Installers who fit energy meters and solar inverters into existing distribution boards need to measure the current in a conductor that they can't disconnect. They need a small split core current transformer that goes round one insulated conductor from the side, shuts by hand and hangs on it. It gives the meter a small voltage in proportion to the current. The part that opens must stay attached, because anything dropped into a live board is a hazard.

The meter has a 333 mV input with screw terminals for AWG22 leads. The board is dry and indoors, and its neighbours leave little room.

The maker is a general electrical components firm. It has machining, presswork, plastics moulding, coil winding, board assembly and printing for samples. Its suppliers offer castings, extrusions, magnetic materials, springs, fasteners, films, foams and cable goods.

| Subject | Target or limit |
|---|---|
| Yearly volume | 200,000 |
| Conductor | one, round, insulated, up to 10 mm across |
| Closed size without leads | 30 mm along the conductor, 30 mm deep, 45 mm high |
| Mass with 50 mm of lead | 45 g at most |
| Output | 333 mV at 50 A, 50 Hz |
| Accuracy, 5 to 60 A | ratio within 1%, phase error 4° at most |
| Overload, 80 A | ratio still within 1% |
| Ambient for all of these | -25 to 60 °C, IP20 |
| Insulation | 600 V category III, insulated conductors only; 3 kV for one minute, leads to outer surface |
| Voltage on the leads | under 10 V with the meter off, also after one internal failure or in a 3 kA, 1 s fault |
| Opening | without tools, at 3 to 15 N; 100 times |
| Pull on the leads | 20 N |
| Enclosure | UL 94 V-0 |

---

**What the meter and the conductor ask for**

The conductor is a primary of one turn. With 3000 secondary turns, 50 A gives 50/3000 = 16.7 mA, and a 20 ohm burden turns that into 333 mV. I build the burden in, so the leads carry only 0.53 V at 80 A with the meter off. A two-way suppressor across it covers a failed burden and the spikes of a short circuit.

The difficult targets are phase error and size. Phase error is roughly the secondary's resistance over its magnetising reactance, so I need a low-resistance winding, a permeable core and almost no air gap in a core that must open.

**Where the winding can go**

Two U-shaped cores with their ends together make a ring that opens. Their legs stand in front of and behind the conductor, 11 mm apart.

A coil on each leg is the obvious layout. Even with the body stretched to the 45 mm height limit, each leg has only some 17 mm for its coil. There, 1500 turns of 0.09 mm wire take 10 layers, or 1.2 mm with bulge, on a 0.8 mm tube. On the outer side of both legs that adds 2 x 2 = 4 mm, and a 26.4 mm depth over latch and hinge becomes 30.4 mm. The limit is 30 mm, and there would be two coils to wind and connect.

So I put one coil on the lower core's yoke, under the conductor. The legs then stand just behind the front and rear walls, and only the middle of the body swells along the conductor. This gives an eight-sided plan, 29.2 x 23.4 mm.

Between the flanges there is 8.6 mm of winding length. Wire of 0.09 mm, 0.105 mm over its enamel, lies 81 to a layer, so 3000 turns take about 37 layers and 3.9 mm. I allow 4.4 mm for bulge. The body leaves about 4.8 mm at the coil's ends. Wire of 0.1 mm, about 0.117 mm over enamel, would need about 41 layers, or 5.4 mm with the same allowance, and doesn't fit.

The mean turn is about 60 mm, so the wire is 180 m long and has about 480 ohm.

**Core grade and the two joints**

The yokes are 13.8 x 4.4 mm, or 60.7 mm². At 50 A the winding must drive 16.7 mA through 500 ohm, or 8.3 V. The flux density is 8.3/(4.44 x 50 x 3000 x 60.7e-6) = 0.21 T. The overload sets the 13.8 mm: cores of 11 mm would reach 0.46 T at 80 A in 60 °C air, saturate and read about 2% low.

The magnetic path is about 70 mm. With a permeability of 5000 it counts as 14 µm of air; I allow 4 µm for two lapped joints. The inductance is then about 38 H, its reactance 12 kohm, and the phase error 500/12000, or 2.4°. A power ferrite of permeability 2300 gives about 4.6° by the same sum, which fails. I choose the high-permeability MnZn grade, pressed, sintered, and lapped flat to 2 µm on the ends.

A straight yoke with two loose legs would take a one-piece bobbin, but it adds two joints and raises the phase error to about 2.9°. I keep the U and split the bobbin instead.

**Keeping the faces shut**

A latch needs slack to drop in, here 0.3 mm. If the upper core were fixed in the hood, that slack would open a joint. A 0.3 mm gap cuts the reactance to about 680 ohm, and the phase error would be near 36°.

So the upper core floats. The lower core's ends stand 0.7 mm above the deck, and the upper core's ends hang 0.2 mm below the hood's rim. The ferrite meets first, and the upper core lifts 0.9 mm off its lips as the rim reaches the deck. Let go, the front of the hood rises 0.3 mm onto its latch and leaves 0.75 mm of lift at the middle.

A spring above the core has only 0.95 mm of height then. That is too low for an ordinary coil spring. A bowed leaf of 301 stainless, 11 x 16 x 0.12 mm, has about 3.5 N/mm; with some 2 N at rest it presses with about 4.5 N.

**One moulding that folds**

A hinge pin with its eyes would also fit the 30 mm depth, but it makes the hood a second moulding and adds a pin to fit, 200,000 times a year. I mould body, hood and latch as one piece, lying open, and join them with a living hinge 0.3 mm thick, 1.5 mm long and 13.6 mm wide. Shut, it bends to a radius of 0.48 mm, so its skin strains 0.15/0.48 = 31%. That calls for polypropylene, in a V-0 grade. It also has to keep the hood attached, which isn't shown yet: flame retardants shorten a hinge's life, and polypropylene turns brittle towards -25 °C.

The latch is a crossbar on two arms. It hooks about 0.8 mm under a catch on the front wall, whose top slopes to lead it on. A fingernail lifts it off.

Deck groove and hood notches together form a 10.8 mm round window. The lower core's legs pass through slots in the deck with 0.3 to 0.4 mm of room a side, for cores that vary by 2% as fired.

**Bobbin, board and leads**

The bobbin halves are PA6 V-0, moulded. It fills 0.65 mm walls and bears the soldering of the pins better than polypropylene. The upper half laps 3.4 mm over a tray in the lower one, which closes the seam without a straight path to the core. Polyester tape covers the seams under the winding and then the winding itself.

The upper flanges bear on the deck's underside. The core is glued into the bobbin in a jig that sets its ends above those flanges, so the deck sets the joint's height. Two foam cushions under the board, squeezed from 4 to 2.6 mm by the base cap, hold the flanges there.

Two 0.6 mm square brass pins carry the board. The leads are soldered beneath it and run straight out at the rear. A bought cable tie round both comes up against the rear wall's inside when they are pulled, to keep the load off the solder. The cap is moulded in the body's own polypropylene, so it can be welded on ultrasonically.

**Assembly**

1. With the housing open, drop the leaf into the hood, snap the upper core past its lips and fold the hood over.
2. Press the pins into the lower bobbin half, glue both halves round the yoke, tape, wind, and tape again.
3. Solder the board and leads, draw the tie tight, and stick the cushions on.
4. Push this unit up into the body and weld the cap on.
5. Test, and stick the label on.

**Check against the brief**

- Volume: not shown yet. The mouldings, pressed cores and stamped leaf all suit 200,000 a year; the times for gluing in the jig and winding 3000 turns have to be worked out.
- Conductor: met, a 10.8 mm window for 10 mm.
- Size: met, 29.2 mm long, 26.4 mm deep over latch and hinge, and 39.0 mm high on the latch.
- Mass: about 43 g with the leads as drawn, against 45 g. Cores fired 2% large add up to 1.4 g, so samples with the largest cores are to be weighed.
- Output: 333 mV by the sum above; to be tested.
- Accuracy, 5 to 60 A: to be tested. I estimate up to 2.8° and under 0.8% over the temperature range.
- Overload: to be tested, above all when hot. At 80 A and 20 °C the core is at 0.33 T. In 60 °C air the winding comes to some 80 °C, and with the burden it has about 613 ohm. That takes 80/3000 x 613 = 16.3 V, and 16.3/(4.44 x 50 x 3000 x 60.7e-6) = 0.40 T. This ferrite saturates at 0.45 T at 70 °C and near 0.43 T at 80 °C, so the margin is thin, and cores fired 2% small reach 0.42 T. If they read low, yokes and legs must thicken; 6 mm of height and 3.6 mm of depth are free, but with the largest cores only about 0.6 g of mass, so other parts may have to get lighter.
- Ambient and IP20: to be tested. Nothing is sealed, and the roof has four small openings over the lips.
- Insulation: to be tested. From the core over an upper flange to the coil is 0.3 mm of air, 0.8 mm across the flange's top and 2.35 mm down, or about 3.4 mm. Basic insulation at 600 V category III takes 5.5 mm of clearance, so this path must grow unless the standard lets the conductor's own insulation count; that must be settled before release. The upper core is bare in the window, so this must never go on a bare 600 V conductor.
- Voltage on the leads: to be tested; the suppressor should clamp near 7 V.
- Opening: force estimated at 4.5 N; force and 100 openings to be tested, the hinge also in the cold. If it tears, the grade must change or the hood needs a tether.
- Pull on the leads: to be tested.
- V-0: the grade has it, but the 0.3 mm hinge and 0.8 mm walls are to be tested.

design.py (build123d, millimetres) builds the pieces and their assembly, and ends with product, the parts list, where each made piece names the folder of its shop programs. Its other words: bodies: what moves as one, the first standing still; joins: how the copies of a body hold; joints: a tree, each at 0 in the pose drawn; after: joints that move first; flexible: thin and springy; stops: copies that meet at the end of a range; followers: pushed along until they touch; order: each copy with the way it comes from, and how far; show: about six seconds of the product at work; set: formed after fitting; along: threaded on before the wire is fixed; bends: pressed aside as the other moves; in_place: wound, tied or threaded where it sits; limbs: a latch, tab or flap that bends as part of its piece; yearly: how many are made in a year; spec: the ratings, loads, sizes and flows of such a product; tools: tool points with their payload; harnesses: wires and cables with their ends, holds and runs, cut to length.

FILE: design.py
"""Split core current transformer, 50 A to 333 mV, that clips round a conductor of 10 mm."""
from math import cos, degrees, radians, sin, tan

from build123d import *


DRAFT = 0.5
SLOPE = tan(radians(DRAFT))
WALL = 1.2
EDGE_R, ROOT_R = 0.4, 0.3

# Body: eight-sided, the conductor runs along x
LENGTH, DEPTH = 29.2, 23.4
FRONT, SIDE = 18.6, 12.6  # widths of the flats
SEAM_Z, DECK_Z = 3, 23.7
MOUTH = 1  # the open end's inside, from the deck's outline
WINDOW_D, WINDOW_UP = 10.8, 3.5  # CT window for a round 10 mm conductor; its centre over the deck
GROOVE_R, GROOVE_WALL = 1, 0.9
SLOT_X, SLOT_Y = 14.6, 5.3
CATCH_X, CATCH_OUT, CATCH_H, CATCH_DROP = 4.4, 1.3, 4.2, 0.4
LABEL_X, LABEL_H, LABEL_R, LABEL_T, LABEL_Z = 13.6, 12.4, 1.4, 0.1, 10.4

# Hood and latch; heights count from the hood's rim
HOOD_X, HOOD_H, HOOD_R, HOOD_WALL = 17.4, 15.1, 4.7, 1
CHEEK_X, ROOF_Z = HOOD_X / 2 - HOOD_WALL, HOOD_H - HOOD_WALL
LATCH_X, LATCH_OUT, LATCH_SLOT = 9.8, 1.6, 5
LATCH_TOP, LATCH_TIP = 3.2, -6.9
LATCH_T, TIP_T, LATCH_R = 1.4, 1, 0.2  # the arms taper from the rim; with the hood's wall they spring 0.8 over the catch, at 4.5 N on the tip
SLACK = 0.3  # the crossbar drops in under the catch with this to spare
LATCH_BAR = -CATCH_H - SLACK
LIP_X, LIP_Y, LIP_Z, LIP_W = 6.4, 7.5, 4.2, 1.5  # four lips low on the cheeks, which spring out 0.5 as the core goes in
LIP_LAND, LIP_RAMP = 0.7, 3

# Living hinge: body, hood and latch are one PP moulding, made lying flat and folded once the upper core is in
WEB_X, WEB_T, WEB_SUNK = 13.6, 0.3, 0.5
WEB_L = 1.5  # shut, it is a half circle just under WEB_SUNK in radius, and holds the hood's rim down on the deck
LUG_Y, LUG_H = 0.8, 1.2  # the strap's stiff ends
AJAR, FLAT = 50, 180  # opening angles: at rest, and in the mould

# Ferrite U cores; all round them is room for 2 % of scatter as fired
CORE_X, CORE_IN, CORE_OUT = 13.8, 11, 20.4
UPPER_H, LOWER_H, YOKE, CORE_R_OUT = 12.6, 14.1, 4.4, 3.5
CORE_R_IN, CORE_EDGE = 1.5, 0.2
POCKET_W, POCKET_H, POCKET_DEEP, POCKET_DRAFT = 2.3, 3.5, 0.7, 3  # in the upper core's sides, for the lips
PROUD = 0.7  # the lower core's ends over the deck
LIFT = 0.9  # of the upper core off its lips, with the rim on the deck; 0.75 once the hood hangs on its latch
REST = PROUD - LIFT  # its ends over the rim while the hood is open
YOKE_Z = DECK_Z + PROUD - LOWER_H + YOKE / 2

# Leaf spring: a bow between the roof and the upper core, 4.5 N when latched; pressed flat, it still springs back
LEAF_X, LEAF_SPAN, LEAF_T, LEAF_ANGLE = 11, 16, 0.12, 21
LEAF_TIP, LEAF_CLIP = 8, 3  # its corners are clipped to fit the seat
SEAT_X, SEAT_Y = LEAF_TIP + 1, LEAF_SPAN + 0.6  # the flat in the roof that holds its tips
LEAF_ROOM = ROOF_Z - REST - UPPER_H
LEAF_APEX = LEAF_SPAN / 2 * tan(radians(LEAF_ANGLE))  # where the lines of its tips cross
LEAF_R = (LEAF_APEX - LEAF_ROOM + LEAF_T) / (1 / cos(radians(LEAF_ANGLE)) - 1)

# Bobbin and winding, round the lower core's yoke; heights count from the yoke's middle
BORE_X, BORE_Z, TUBE_T, TUBE_R = CORE_X + 0.4, YOKE + 0.3, 0.8, 0.9
BOBBIN_Y, FLANGE_T = CORE_IN - 0.4, 1
FLANGE_X, FLANGE_H, FLANGE_R = 26.6, 8.1, 5.5
FLANGE_TOP = DECK_Z - WALL - YOKE_Z  # the upper flanges bear on the deck, which sets the height of the core's ends
SPLIT, LAP_T, LAP_PLAY = -1.2, 0.7, 0.1  # the upper half laps over the sides of the lower half's tray
TRAY_Y = BOBBIN_Y + 6  # the tray reaches past the flanges, between the core and the seam, slots and pins
LEAD_SLOT, LEAD_SLOT_X = 1.2, 3.5  # the winding's ends leave here
POST, POST_H = 3, 4.2
TURNS, WIRE_D, BUILD, WRAP_T = 3000, 0.09, 4.4, 0.1  # grade 1 enamel: 37 layers of 0.105, and an eighth for bulge
COIL_Y = BOBBIN_Y - 2 * FLANGE_T
PIN_W, PIN_L, PIN_GRIP, POST_HOLE = 0.6, 6.7, 2.2, 0.75  # square wire, whose corners bite into the post; it ends below the tray's floor, clear of the core
PINS = [(7.3, -6.4), (-7.3, -6.4)]
PIN_Z = YOKE_Z + SPLIT - POST_H + PIN_GRIP - PIN_L

# Board, leads and base cap
AMPS, BURDEN = 50, 20  # 50 A / 3000 x 20 ohm = 333 mV
BOARD_X, BOARD_FRONT, BOARD_REAR, BOARD_T, BOARD_R = 18, -9.4, 6.2, 0.8, 3.5
BOARD_Z = YOKE_Z - FLANGE_H - BOARD_T
PIN_HOLE = 1.1
LANE_X, LANE_Y, LANE_R = 5.6, -4.4, 0.5  # the leads run straight through this gap in the board, from pads under its front
LEAD_D, LEAD_X, LEAD_Z = 2.35, 1.2, 3.2
EXIT_X, EXIT_H, EXIT_R, EXIT_FLARE = 5, 2.6, 1, 25  # the leads lie free in it
TIE_Y, TIE_W, TIE_T, TIE_HEAD = 8.4, 2.5, 1, (4.4, 4, 3.6)  # a cable tie on the leads takes their pull to the rear wall
TIE_GAP = LEAD_D - 0.3  # it bites into their insulation
CAP_INSET, FLOOR = 0.1, 1
RIM_T, RIM_H, RIM_PLAY = 0.8, 2, 0.15  # the rim leads the cap into the body
BEAD, BEAD_H, BEAD_START = 0.2, 0.6, 30  # round the rim's foot: it melts into the body in the weld
RIM_GAP = 8  # rim and bead stop short of the leads
RIB_X, RIB_T = 4, 0.8  # two ribs stiffen the cap's floor
PAD_X, PAD_W, PAD_L, PAD_T, PAD_R = 6.8, 4.4, 10, 4, 0.5  # two cushions, squeezed by a third, push the bobbin against the deck with 15 N


def web_radius(angle):
    return WEB_L / radians(FLAT - angle)


def knee_y(angle):
    """Where the lines of the web's two ends cross, at an opening angle."""
    return DEPTH / 2 + LUG_Y + (web_radius(angle) / tan(radians(angle / 2)) if angle < FLAT else WEB_L / 2)


def hinge_y(angle):
    """The axis about which the hood swings from shut to that angle."""
    return knee_y(angle) - WEB_SUNK / tan(radians(angle / 2))


def swung(angle):
    """The hood's place at an opening angle."""
    return Pos(0, hinge_y(angle), DECK_Z) * Rot(-angle, 0, 0) * Pos(0, -hinge_y(angle), 0)


def octagon(wide_z, narrow_z, inset=0, draft=DRAFT):
    """A drafted block of the body's plan."""
    a, b, c, d = LENGTH / 2, SIDE / 2, FRONT / 2, DEPTH / 2
    with BuildPart() as block:
        with BuildSketch(Plane.XY.offset(wide_z)):
            Polygon((a, -b), (a, b), (c, d), (-c, d), (-a, b), (-a, -b), (-c, -d), (c, -d), align=None)
            if inset:
                offset(amount=-inset, kind=Kind.INTERSECTION)
        extrude(amount=narrow_z - wide_z, taper=draft)
        fillet([e for e in block.edges() if abs(e.tangent_at().Z) > 0.5], EDGE_R)
    return block.part


def groove():
    """The conductor's room, blended into the deck."""
    with BuildPart() as room:
        with BuildSketch(Plane.YZ) as section:
            with Locations((0, DECK_Z + WINDOW_UP)):
                Circle(WINDOW_D / 2)
            with Locations((0, DECK_Z)):
                Rectangle(SIDE, WINDOW_D, align=(Align.CENTER, Align.MIN))
            fillet(section.vertices().filter_by_position(Axis.X, -WINDOW_D / 2, WINDOW_D / 2), GROOVE_R)
        extrude(amount=2 * LENGTH, both=True)
    return room.part


def lead_exit():
    # In the rear of the seam, flared outward
    with BuildPart() as way:
        with BuildSketch(Plane.XZ.offset(MOUTH / 2 - DEPTH / 2)) as throat:
            with Locations((0, LEAD_Z)):
                RectangleRounded(EXIT_X, EXIT_H, EXIT_R)
        extrude(amount=2 * MOUTH)
        extrude(throat.sketch, -MOUTH, taper=-EXIT_FLARE)
    return way.part


def lug(way):
    """An end of the hinge's strap, below (-1) or above (1) z = 0."""
    with BuildPart() as end:
        with BuildSketch(Plane.YZ):
            with Locations((DEPTH / 2, 0)):
                Polygon((-HOOD_WALL / 2, 0), (LUG_Y, 0), (LUG_Y, way * (WEB_SUNK + WEB_T)), (0, way * LUG_H), (-HOOD_WALL / 2, way * LUG_H), align=None)
        extrude(amount=WEB_X / 2, both=True)
    return end.part


def catch():
    with BuildPart() as block:
        with BuildSketch(Plane.XY.offset(DECK_Z)):
            with Locations((0, (WALL / 2 - CATCH_OUT - DEPTH) / 2)):
                RectangleRounded(CATCH_X, CATCH_OUT + WALL / 2, EDGE_R / 2)
        extrude(amount=-CATCH_H, taper=DRAFT)
    return block.part


def catch_slope():
    """What is taken off the catch's top, to lead the crossbar on."""
    with BuildPart() as wedge:
        with BuildSketch(Plane.YZ):
            with Locations((-DEPTH / 2, DECK_Z)):
                Polygon((0, 0), (-CATCH_OUT, 0), (-CATCH_OUT, -CATCH_DROP), align=None)
        extrude(amount=CATCH_X / 2, both=True)
    return wedge.part


def body():
    with BuildPart() as room:
        add(octagon(SEAM_Z, DECK_Z - WALL, MOUTH))
        fillet(room.edges().group_by(Axis.Z)[-1], ROOT_R)
        with Locations((0, 0, DECK_Z + WINDOW_UP)):
            Cylinder(WINDOW_D / 2 + GROOVE_WALL, LENGTH, rotation=(0, 90, 0), mode=Mode.SUBTRACT)
    with BuildPart() as cup:
        add([octagon(DECK_Z, SEAM_Z), catch(), Pos(0, 0, DECK_Z) * lug(-1)])
        add([room.part, groove(), catch_slope(), lead_exit()], mode=Mode.SUBTRACT)
        with BuildSketch(Plane.XY.offset(DECK_Z)):  # slots for the core's legs
            with GridLocations(0, (CORE_IN + CORE_OUT) / 2, 1, 2):
                Rectangle(SLOT_X, SLOT_Y)
        extrude(amount=-WALL - ROOT_R, mode=Mode.SUBTRACT)
    return cup.part


def dome(wall=0):
    """The hood's outside, or the room inside its wall."""
    with BuildPart() as shape:
        with BuildSketch():
            Rectangle(HOOD_X - 2 * wall, DEPTH - 2 * wall)
        extrude(amount=HOOD_H - wall, taper=DRAFT)
        fillet(shape.edges().filter_by(Axis.X).group_by(Axis.Z)[-1], HOOD_R - wall)
        cheeks = shape.faces().sort_by(Axis.X)
        fillet([e for e in cheeks[0].edges() + cheeks[-1].edges() if e.center().Z > 1], EDGE_R)
    return shape.part


def hood_room():
    with BuildPart() as room:
        add(dome(HOOD_WALL))
        with Locations((0, 0, ROOF_Z)):  # seat of the leaf
            Box(SEAT_X, SEAT_Y, HOOD_WALL, align=(Align.CENTER, Align.CENTER, Align.MAX))
    return room.part


def latch_window():
    """The way between the latch's arms, down to the crossbar."""
    with BuildPart() as way:
        with BuildSketch(Plane.XY.offset(LATCH_BAR)):
            with Locations((0, -DEPTH / 2)):
                Rectangle(LATCH_SLOT, 3 * LATCH_OUT)
        extrude(amount=LATCH_TOP - LATCH_BAR, taper=-DRAFT)
    return way.part


def latch():
    with BuildPart() as tab:
        with BuildSketch() as root:
            with Locations((0, -DEPTH / 2 - LATCH_OUT)):
                RectangleRounded(LATCH_X, LATCH_OUT + HOOD_WALL / 2, LATCH_R, align=(Align.CENTER, Align.MIN))
        extrude(amount=LATCH_TOP, taper=DRAFT)
        extrude(root.sketch, LATCH_TIP, taper=DRAFT)
        with BuildSketch(Plane.YZ) as behind:  # the arms' tapered backs
            with Locations((-DEPTH / 2 - LATCH_OUT, 0)):
                Polygon((LATCH_T, 0), (TIP_T, LATCH_TIP), (2 * LATCH_OUT, LATCH_TIP), (2 * LATCH_OUT, 0), align=None)
            fillet(behind.vertices().group_by(Axis.Y)[-1].sort_by(Axis.X)[0], LATCH_R)
        extrude(amount=LATCH_X, both=True, mode=Mode.SUBTRACT)
        add(latch_window(), mode=Mode.SUBTRACT)
    return tab.part


def lip_windows():
    # Openings in the roof through which the lips are formed
    with BuildPart() as ways:
        with BuildSketch(Plane.XY.offset(LIP_Z)):
            with GridLocations(LIP_X + CHEEK_X, 2 * LIP_Y, 2, 2):
                Rectangle(CHEEK_X - LIP_X, LIP_W)
        extrude(amount=HOOD_H - LIP_Z, taper=-DRAFT)
    return ways.part


def hood():
    with BuildPart() as cover:
        add([dome(), lug(1), latch()])
        add(hood_room(), mode=Mode.SUBTRACT)
        with BuildSketch(Plane.XZ.offset(LIP_Y - LIP_W / 2), Plane.XZ.offset(-LIP_Y - LIP_W / 2)):  # lips, ramped from below
            Polygon((LIP_X, LIP_Z), (LIP_X, LIP_Z - LIP_LAND), (CHEEK_X, LIP_Z - LIP_LAND - LIP_RAMP), (CHEEK_X, LIP_Z), align=None)
            mirror(about=Plane.YZ)
        extrude(amount=LIP_W)
        with BuildSketch(Plane.YZ):  # notches
            SlotCenterPoint((0, 0), (0, WINDOW_UP), WINDOW_D)
        extrude(amount=HOOD_X, both=True, mode=Mode.SUBTRACT)
        add(lip_windows(), mode=Mode.SUBTRACT)
    return cover.part


def make_housing(angle=AJAR):
    start = (DEPTH / 2, DECK_Z - WEB_SUNK)
    end = (swung(angle) * Pos(0, DEPTH / 2, WEB_SUNK)).position
    with BuildPart() as housing:
        add([body(), swung(angle) * hood()])
        with BuildSketch(Plane.YZ):  # the hinge's web
            with BuildLine():
                if angle < FLAT:
                    FilletPolyline(start, (knee_y(angle), start[1]), (end.Y, end.Z), radius=web_radius(angle))
                else:
                    Line(start, (end.Y, end.Z))
            trace(line_width=WEB_T)
        extrude(amount=WEB_X / 2, both=True)
    return housing.part


def make_base_cap():
    bead_top = SEAM_Z + BEAD_H
    with BuildPart() as rim:
        add(octagon(SEAM_Z, SEAM_Z + RIM_H, MOUTH + RIM_PLAY))
        chamfer(rim.edges().group_by(Axis.Z)[-1], ROOT_R)
        add([octagon(SEAM_Z, bead_top, MOUTH - BEAD), octagon(bead_top, bead_top + RIM_H / 2, MOUTH - BEAD + BEAD_H * SLOPE, BEAD_START)])
        with Locations((0, DEPTH / 2, SEAM_Z)):
            Box(RIM_GAP, DEPTH / 2, 2 * RIM_H, mode=Mode.SUBTRACT)
    with BuildPart() as cap:
        add(octagon(SEAM_Z, 0, CAP_INSET))
        fillet(cap.edges().group_by(Axis.Z)[0], ROOT_R)
        add(rim.part)
        add(octagon(SEAM_Z + RIM_H, FLOOR, MOUTH + RIM_PLAY + RIM_T), mode=Mode.SUBTRACT)
        fillet(cap.edges().filter_by_position(Axis.Z, FLOOR - 0.01, FLOOR + 0.01), ROOT_R)
        with BuildSketch(Plane.XY.offset(FLOOR)):  # ribs
            with GridLocations(2 * RIB_X, 0, 2, 1):
                Rectangle(RIB_T, DEPTH - 2 * MOUTH - RIM_T)
        extrude(amount=SEAM_Z - FLOOR, taper=DRAFT)
        add(lead_exit(), mode=Mode.SUBTRACT)
    return cap.part


def u_core(height):
    """Its ground ends lie at z = 0."""
    with BuildPart() as core:
        with BuildSketch(Plane.YZ) as profile:
            Rectangle(CORE_OUT, height, align=(Align.CENTER, Align.MIN))
            fillet(profile.vertices().group_by(Axis.Y)[-1], CORE_R_OUT)
            RectangleRounded(CORE_IN, 2 * (height - YOKE), CORE_R_IN, mode=Mode.SUBTRACT)
        extrude(amount=CORE_X / 2, both=True)
        chamfer((core.faces().filter_by(Axis.X) + core.faces().group_by(Axis.Z)[0]).edges(), CORE_EDGE)
    return core.part


def make_upper_core():
    with BuildPart() as core:
        add(u_core(UPPER_H))
        with BuildSketch(Plane.YZ.offset(CORE_X / 2 - POCKET_DEEP)):  # pockets, in which the lips guide and keep it
            with Locations((LIP_Y, LIP_Z - REST), (-LIP_Y, LIP_Z - REST)):
                RectangleRounded(POCKET_W, POCKET_H, ROOT_R, align=(Align.CENTER, Align.MAX))
        pockets = extrude(amount=2 * POCKET_DEEP, taper=-POCKET_DRAFT, mode=Mode.SUBTRACT)
        mirror(pockets, Plane.YZ, mode=Mode.SUBTRACT)
    return core.part


def make_lower_core():
    return u_core(LOWER_H)


def leaf_plan(span, clip):
    x, y = LEAF_X / 2, span / 2
    quarter = [(x, y - clip), (LEAF_TIP / 2, y)]
    half = quarter + [(-u, v) for u, v in quarter[::-1]]
    return half + [(-u, -v) for u, v in half]


def make_leaf_spring():
    tip = LEAF_ROOM - LEAF_T / 2
    with BuildPart() as leaf:
        with BuildSketch(Plane.YZ):
            with BuildLine():
                FilletPolyline((-LEAF_SPAN / 2, tip), (0, tip - LEAF_APEX), (LEAF_SPAN / 2, tip), radius=LEAF_R)
            trace(line_width=LEAF_T)
        extrude(amount=LEAF_X / 2, both=True)
        with BuildSketch():
            Polygon(*leaf_plan(LEAF_SPAN + LEAF_T / 2, LEAF_CLIP), align=None)
        extrude(amount=2 * LEAF_ROOM, both=True, mode=Mode.INTERSECT)
    return leaf.part


def tube_section(grow=0):
    """The bobbin's tube across the yoke, grown by what is wound on it."""
    with BuildSketch(Plane.XZ) as section:
        RectangleRounded(BORE_X + 4 * LAP_T + 2 * grow, BORE_Z + 2 * (TUBE_T + grow), TUBE_R + grow)
    return section.sketch


def bobbin_blank(end):
    """Tube and flanges, from the split up or down to a height."""
    with BuildPart() as half:
        with BuildSketch(Plane.XY.offset(SPLIT)):
            with GridLocations(0, BOBBIN_Y - FLANGE_T, 1, 2):
                Rectangle(FLANGE_X, FLANGE_T)
        extrude(amount=end - SPLIT, taper=DRAFT)
        fillet(half.edges().filter_by(Axis.Y).group_by(Axis.Z)[-1 if end > SPLIT else 0], FLANGE_R)
        extrude(tube_section(), (BOBBIN_Y - FLANGE_T) / 2, both=True)
        split(bisect_by=Plane.XY.offset(SPLIT), keep=Keep.TOP if end > SPLIT else Keep.BOTTOM)
    return half.part


def channel():
    """The yoke's room in the lower half's tray."""
    with BuildPart() as room:
        with BuildSketch(Plane.XY.offset(-BORE_Z / 2)):
            Rectangle(BORE_X, TRAY_Y + 2 * FLANGE_T)
        extrude(amount=BORE_Z, taper=-DRAFT)
    return room.part


def arch():
    """The room of yoke and tray in the upper half, flared for the core's inside corners."""
    with BuildPart() as room:
        with BuildSketch(Plane.XY.offset(SPLIT)):
            Rectangle(BORE_X + 2 * LAP_T + LAP_PLAY, TRAY_Y)
        extrude(amount=BORE_Z / 2 + CORE_R_IN - SPLIT, taper=DRAFT)
        with BuildSketch(Plane.YZ):
            with Locations((0, BORE_Z / 2)):
                RectangleRounded(BOBBIN_Y, LOWER_H, CORE_R_IN - 0.1, align=(Align.CENTER, Align.MIN))
        extrude(amount=BORE_X, both=True, mode=Mode.SUBTRACT)
    return room.part


def make_lower_bobbin_half():
    with BuildPart() as half:
        add(bobbin_blank(-FLANGE_H))
        with BuildSketch(Plane.XY.offset(-BORE_Z / 2 - TUBE_T)):  # slots for the winding's ends
            with Locations((LEAD_SLOT_X, -COIL_Y / 2), (-LEAD_SLOT_X, -COIL_Y / 2)):
                Rectangle(LEAD_SLOT, 3 * FLANGE_T)
        extrude(amount=-FLANGE_H, taper=-DRAFT, mode=Mode.SUBTRACT)
        with BuildSketch(Plane.XY.offset(SPLIT)):  # tray
            Rectangle(BORE_X + 2 * LAP_T, TRAY_Y)
            with GridLocations(0, BOBBIN_Y + LAP_PLAY + TUBE_T, 1, 2):  # stops, between which the upper half drops in line
                Rectangle(BORE_X + 4 * LAP_T, TUBE_T)
        extrude(amount=YOKE / 2 - SPLIT, taper=DRAFT)
        with BuildSketch(Plane.XY.offset(SPLIT)):
            Rectangle(BORE_X + 2 * LAP_T, TRAY_Y)
        extrude(amount=-BORE_Z / 2 - TUBE_T - SPLIT, taper=DRAFT)
        with BuildSketch(Plane.XY.offset(SPLIT)):  # posts for the pins
            with Locations(PINS):
                RectangleRounded(POST, POST, ROOT_R)
        extrude(amount=-POST_H, taper=DRAFT)
        add(channel(), mode=Mode.SUBTRACT)
        with Locations([Pos(x, y, SPLIT - POST_H) * Rot(180, 0, 0) for x, y in PINS]):
            Hole(POST_HOLE / 2, PIN_GRIP)
    return half.part


def make_upper_bobbin_half():
    with BuildPart() as half:
        add(bobbin_blank(FLANGE_TOP))
        add(arch(), mode=Mode.SUBTRACT)
    return half.part


def winding(under, over):
    with BuildPart() as ring:
        extrude(tube_section(over), COIL_Y / 2, both=True)
        extrude(tube_section(under), COIL_Y / 2, both=True, mode=Mode.SUBTRACT)
    return ring.part


def make_tube_wrap():
    return winding(0, WRAP_T)


def make_coil():
    return winding(WRAP_T, WRAP_T + BUILD)


def make_coil_wrap():
    return winding(WRAP_T + BUILD, 2 * WRAP_T + BUILD)


def make_pin():
    with BuildPart() as pin:
        Box(PIN_W, PIN_W, PIN_L, align=(Align.CENTER, Align.CENTER, Align.MIN))
    return pin.part


def make_board():
    with BuildPart() as board:
        with BuildSketch() as plan:
            with Locations((0, BOARD_FRONT)):
                Rectangle(BOARD_X, BOARD_REAR - BOARD_FRONT, align=(Align.CENTER, Align.MIN))
            with Locations((0, LANE_Y)):
                Rectangle(LANE_X, DEPTH, align=(Align.CENTER, Align.MIN), mode=Mode.SUBTRACT)
            front, lane, rear = plan.vertices().group_by(Axis.Y)
            fillet(front, BOARD_R)
            fillet(lane + rear, LANE_R)
            with Locations(PINS):
                Circle(PIN_HOLE / 2, mode=Mode.SUBTRACT)
        extrude(amount=BOARD_T)
    return board.part


def make_cushion():
    """As cut; between the cap's floor and the board it is thinner."""
    with BuildPart() as pad:
        with BuildSketch():
            RectangleRounded(PAD_W, PAD_L, PAD_R)
        extrude(amount=PAD_T)
    return pad.part


def make_cable_tie():
    """As drawn tight round both leads, its tail cut off."""
    with BuildPart() as tie:
        with Locations((0, 0, TIE_GAP / 2)):
            Box(*TIE_HEAD, align=(Align.CENTER, Align.CENTER, Align.MIN))
        with BuildSketch(Plane.XZ):
            SlotCenterToCenter(2 * LEAD_X, TIE_GAP + 2 * TIE_T)
            SlotCenterToCenter(2 * LEAD_X, TIE_GAP, mode=Mode.SUBTRACT)
        extrude(amount=TIE_W / 2, both=True)
    return tie.part


def make_label():
    with BuildPart() as label:
        with BuildSketch():
            RectangleRounded(LABEL_X, LABEL_H, LABEL_R)
        extrude(amount=LABEL_T)
    return label.part


def tail(n, down, length, net):
    """An end of the winding, led through its slot in the front flange and soldered round a pin."""
    x, y = PINS[n]
    side = 1 if x > 0 else -1
    return {"ends": {"coil": {"on": "Coil-1", "by": "lead", "at": [side * LEAD_SLOT_X, -COIL_Y / 2, YOKE_Z - down], "out": [0, -1, 0]},
                     "pin": {"on": f"Pin-{n + 1}", "by": "solder", "at": [x - side * PIN_W / 2, y, YOKE_Z + SPLIT - POST_H - 0.8], "out": [-side, 0, 0]}},
            "runs": [["coil", length, "pin"]],
            "wires": [[net, "coil.1", "pin.1", "AWG39 copper", AMPS / TURNS]]}


LEADS = [("white", "J2", LEAD_X), ("black", "J3", -LEAD_X)]
UP = [0, sin(radians(AJAR)), cos(radians(AJAR))]  # from the hood's rim to its roof
INTO_HOOD = {"from": [-v for v in UP], "travel": 16, "aside": {"Housing-1": [0, 0, -DECK_Z]}}  # the body lies swung aside on the web
LATCHED = degrees(SLACK / (hinge_y(AJAR) + DEPTH / 2)) - AJAR
BLACK, FERRITE = "#26292e plastic", "#434748 ferrite"

product = {
    "name": "Split core current transformer",
    "yearly": 200000,
    "pieces": {
        "Housing": {"folder": "housing", "material": "PP V0", "finish": BLACK, "set": True},
        "Base cap": {"folder": "base_cap", "material": "PP V0", "finish": BLACK},
        # Both cores: a high-permeability grade, initial permeability 5000, that saturates at 0.54 T at 25 C and 0.45 T at 70 C; ends lapped flat to 2 um
        "Upper core": {"folder": "upper_core", "material": "ceramic ferrite MnZn", "finish": FERRITE},
        "Lower core": {"folder": "lower_core", "material": "ceramic ferrite MnZn", "finish": FERRITE},
        "Leaf spring": {"folder": "leaf_spring", "material": "stainless spring steel 301", "finish": "stainless steel", "flexible": True},
        "Lower bobbin half": {"folder": "lower_bobbin_half", "material": "PA6 V0", "finish": "black plastic"},
        "Upper bobbin half": {"folder": "upper_bobbin_half", "material": "PA6 V0", "finish": "black plastic"},
        "Tube wrap": {"folder": "tube_wrap", "material": "insulation winding", "finish": "yellow plastic"},  # adhesive polyester tape
        "Coil": {"folder": "coil", "material": "copper winding", "finish": "copper"},
        "Coil wrap": {"folder": "coil_wrap", "material": "insulation winding", "finish": "yellow plastic"},  # adhesive polyester tape
        "Pin": {"folder": "pin", "material": "brass C260", "finish": "tin"},
        "Board": {"folder": "board", "material": "FR4", "finish": "green plastic"},
        "Cushion": {"folder": "cushion", "material": "foam", "finish": "black rubber"},  # firm microcellular polyurethane, self-adhesive
        "Cable tie": {"bought": "cable tie 2.5 x 100", "material": "PA6", "finish": "white plastic", "grams": 0.1},
        "Label": {"folder": "label", "material": "polyester film", "finish": "#e4e8ea plastic"},
    },
    "bodies": {"frame": ["Housing-1"], "floating core": ["Upper core-1"]},
    "joins": [
        ["Base cap-1", "Housing-1", "weld"], ["Label-1", "Housing-1", "glue"],  # the label is self-adhesive, of a grade for PP
        # A jig holds the core's ends at their height over the upper flanges while the glue sets
        ["Lower bobbin half-1", "Lower core-1", "glue"], ["Upper bobbin half-1", "Lower core-1", "glue"],
        ["Tube wrap-1", "Lower bobbin half-1", "glue"], ["Tube wrap-1", "Upper bobbin half-1", "glue"],
        ["Coil-1", "Tube wrap-1", "linked"], ["Coil wrap-1", "Coil-1", "glue"],
        ["Pin-1", "Lower bobbin half-1", "press"], ["Pin-2", "Lower bobbin half-1", "press"],
        ["Cushion-1", "Board-1", "glue"], ["Cushion-2", "Board-1", "glue"],
        ["Pin-1", "Board-1", "solder"], ["Pin-2", "Board-1", "solder"],
    ],
    "limbs": [{"name": "hood", "of": "Housing-1", "box": [[-HOOD_X, -DEPTH, DECK_Z + WEB_T / 2], [HOOD_X, DEPTH, DECK_Z + 2 * DEPTH]],
               "at": [0, hinge_y(AJAR), DECK_Z], "axis": [-1, 0, 0], "range": [-AJAR, FLAT - AJAR], "with": ["Leaf spring-1"]}],
    # The upper core also rocks between its lips, until both its ends lie flat
    "joints": [{"name": "float", "type": "slide", "on": "hood", "moves": "floating core", "at": list((swung(AJAR) * Pos(0, 0, UPPER_H)).position),
                "axis": UP, "range": [0, LEAF_ROOM - LEAF_T]}],
    "followers": [{"joint": "float", "between": ["Upper core-1", "Lower core-1"], "toward": -1}],
    # A finger presses the rim onto the deck; let go, the hood hangs 0.3 higher on its latch
    "stops": [{"joint": "hood", "at": -AJAR, "between": ["hood", "Housing-1"]}],
    "bends": [["Leaf spring-1", "Upper core-1"]],
    "harnesses": [
        {"name": "Winding start", "after": "Coil-1", **tail(0, BORE_Z / 2 + TUBE_T + 0.6, 6, "S1")},
        {"name": "Winding finish", "after": "Coil-1", **tail(1, BORE_Z / 2 + TUBE_T + BUILD - 1, 4, "S2")},
        {"name": "Output", "after": "Board-1",  # a twisted pair; of its metre to the meter only the first part is drawn
         "ends": {**{lead: {"board": "Board-1", "ref": ref, "out": [0, 1, 0]} for lead, ref, x in LEADS},
                  "meter": {"by": "open", "at": [-28, 49, 2.6], "out": [0.7, -0.7, 0]}},
         "holds": {**{f"{lead} tie": {"by": "Cable tie-1", "at": [x, TIE_Y, LEAD_Z], "along": [0, 1, 0], "after": "Cable tie-1"} for lead, ref, x in LEADS},
                   "twist": {"at": [-1, 22, LEAD_Z], "along": [-0.3, 1, 0]}},
         "runs": [*([lead, 13.6, f"{lead} tie", 14, "twist"] for lead, ref, x in LEADS),
                  {"via": ["twist", 41, "meter"], "cover": "twisted"}],
         "wires": [["S1", "white.1", "meter.1", "AWG22 600 V white", AMPS / TURNS], ["S2", "black.1", "meter.2", "AWG22 600 V black", AMPS / TURNS]]}],
    "order": [
        # The housing lies open as moulded: the leaf drops into the hood, the core snaps in past the lips, and both are folded over with it
        {"put": ["Housing-1"]},
        {"put": ["Leaf spring-1"], **INTO_HOOD},
        {"put": ["Upper core-1"], **INTO_HOOD},
        {"group": "secondary", "steps": [
            {"put": ["Lower bobbin half-1"]},
            {"put": ["Pin-1", "Pin-2"], "from": [0, 0, -1], "travel": 10},
            {"put": ["Lower core-1"], "from": [0, 0, 1], "travel": 10},
            {"put": ["Upper bobbin half-1"], "from": [0, 0, 1], "travel": 15},
            {"put": ["Tube wrap-1"], "in_place": "wound"},
            {"put": ["Coil-1"], "in_place": "wound"},
            {"put": ["Coil wrap-1"], "in_place": "wound"},
            {"put": ["Board-1"], "from": [0, 0, -1], "travel": 10},
            {"put": ["Cable tie-1"], "in_place": "tied"},
            {"put": ["Cushion-1", "Cushion-2"], "from": [0, 0, -1], "travel": 10}]},
        {"put": ["@secondary"], "from": [0, 0, -1], "travel": 30},
        {"put": ["Base cap-1"], "from": [0, 0, -1], "travel": 10},
        {"put": ["Label-1"], "from": [0, -1, 0], "travel": 10},
    ],
    # 600 V on an insulated conductor only, with 3.4 mm of creepage or more from the bare core to the secondary; the mass is with the leads as drawn
    "spec": {"volts": 600, "amps": AMPS, "hz": 50, "ka": 3, "watts_lost": 0.14, "cooling": "AN", "ip": 20, "grams": 43,
             "size": [LENGTH, None, None],
             "mates": [["Housing-1", "CT window 10", [0, 0, DECK_Z + WINDOW_UP], [1, 0, 0]]],
             "swap": {"pull": [0, 0, -1], "grip": "Housing-1", "release": "latch", "live": False, "tools": False}},
    "show": [{"move": {"hood": 45}, "seconds": 1.5}, {"move": {"hood": -AJAR}, "seconds": 2},
             {"move": {"hood": LATCHED}, "seconds": 1}, {"move": {"hood": 0}, "seconds": 1.5}],
}

if __name__ == "__main__":
    pin, cushion = make_pin(), make_cushion()
    yoke = Pos(0, 0, YOKE_Z)
    assembly = Compound(children=[
        Pos(0, 0, 0) * make_housing(),  # Housing-1
        Pos(0, 0, 0) * make_base_cap(),  # Base cap-1
        Pos(0, 0, DECK_Z + PROUD) * Rot(180, 0, 0) * make_lower_core(),  # Lower core-1
        swung(AJAR) * Pos(0, 0, REST) * make_upper_core(),  # Upper core-1
        swung(AJAR) * Pos(0, 0, REST + UPPER_H) * make_leaf_spring(),  # Leaf spring-1
        yoke * make_lower_bobbin_half(),  # Lower bobbin half-1
        yoke * make_upper_bobbin_half(),  # Upper bobbin half-1
        yoke * make_tube_wrap(),  # Tube wrap-1
        yoke * make_coil(),  # Coil-1
        yoke * make_coil_wrap(),  # Coil wrap-1
        *[Pos(x, y, PIN_Z) * pin for x, y in PINS],  # Pin
        Pos(0, 0, BOARD_Z) * make_board(),  # Board-1
        *[Pos(x, 0, (FLOOR + BOARD_Z - PAD_T) / 2) * cushion for x in (PAD_X, -PAD_X)],  # Cushion
        Pos(0, TIE_Y, LEAD_Z) * make_cable_tie(),  # Cable tie-1
        Pos(0, (DECK_Z - LABEL_Z) * SLOPE - DEPTH / 2, LABEL_Z) * Rot(90 + DRAFT, 0, 0) * make_label(),  # Label-1
    ])
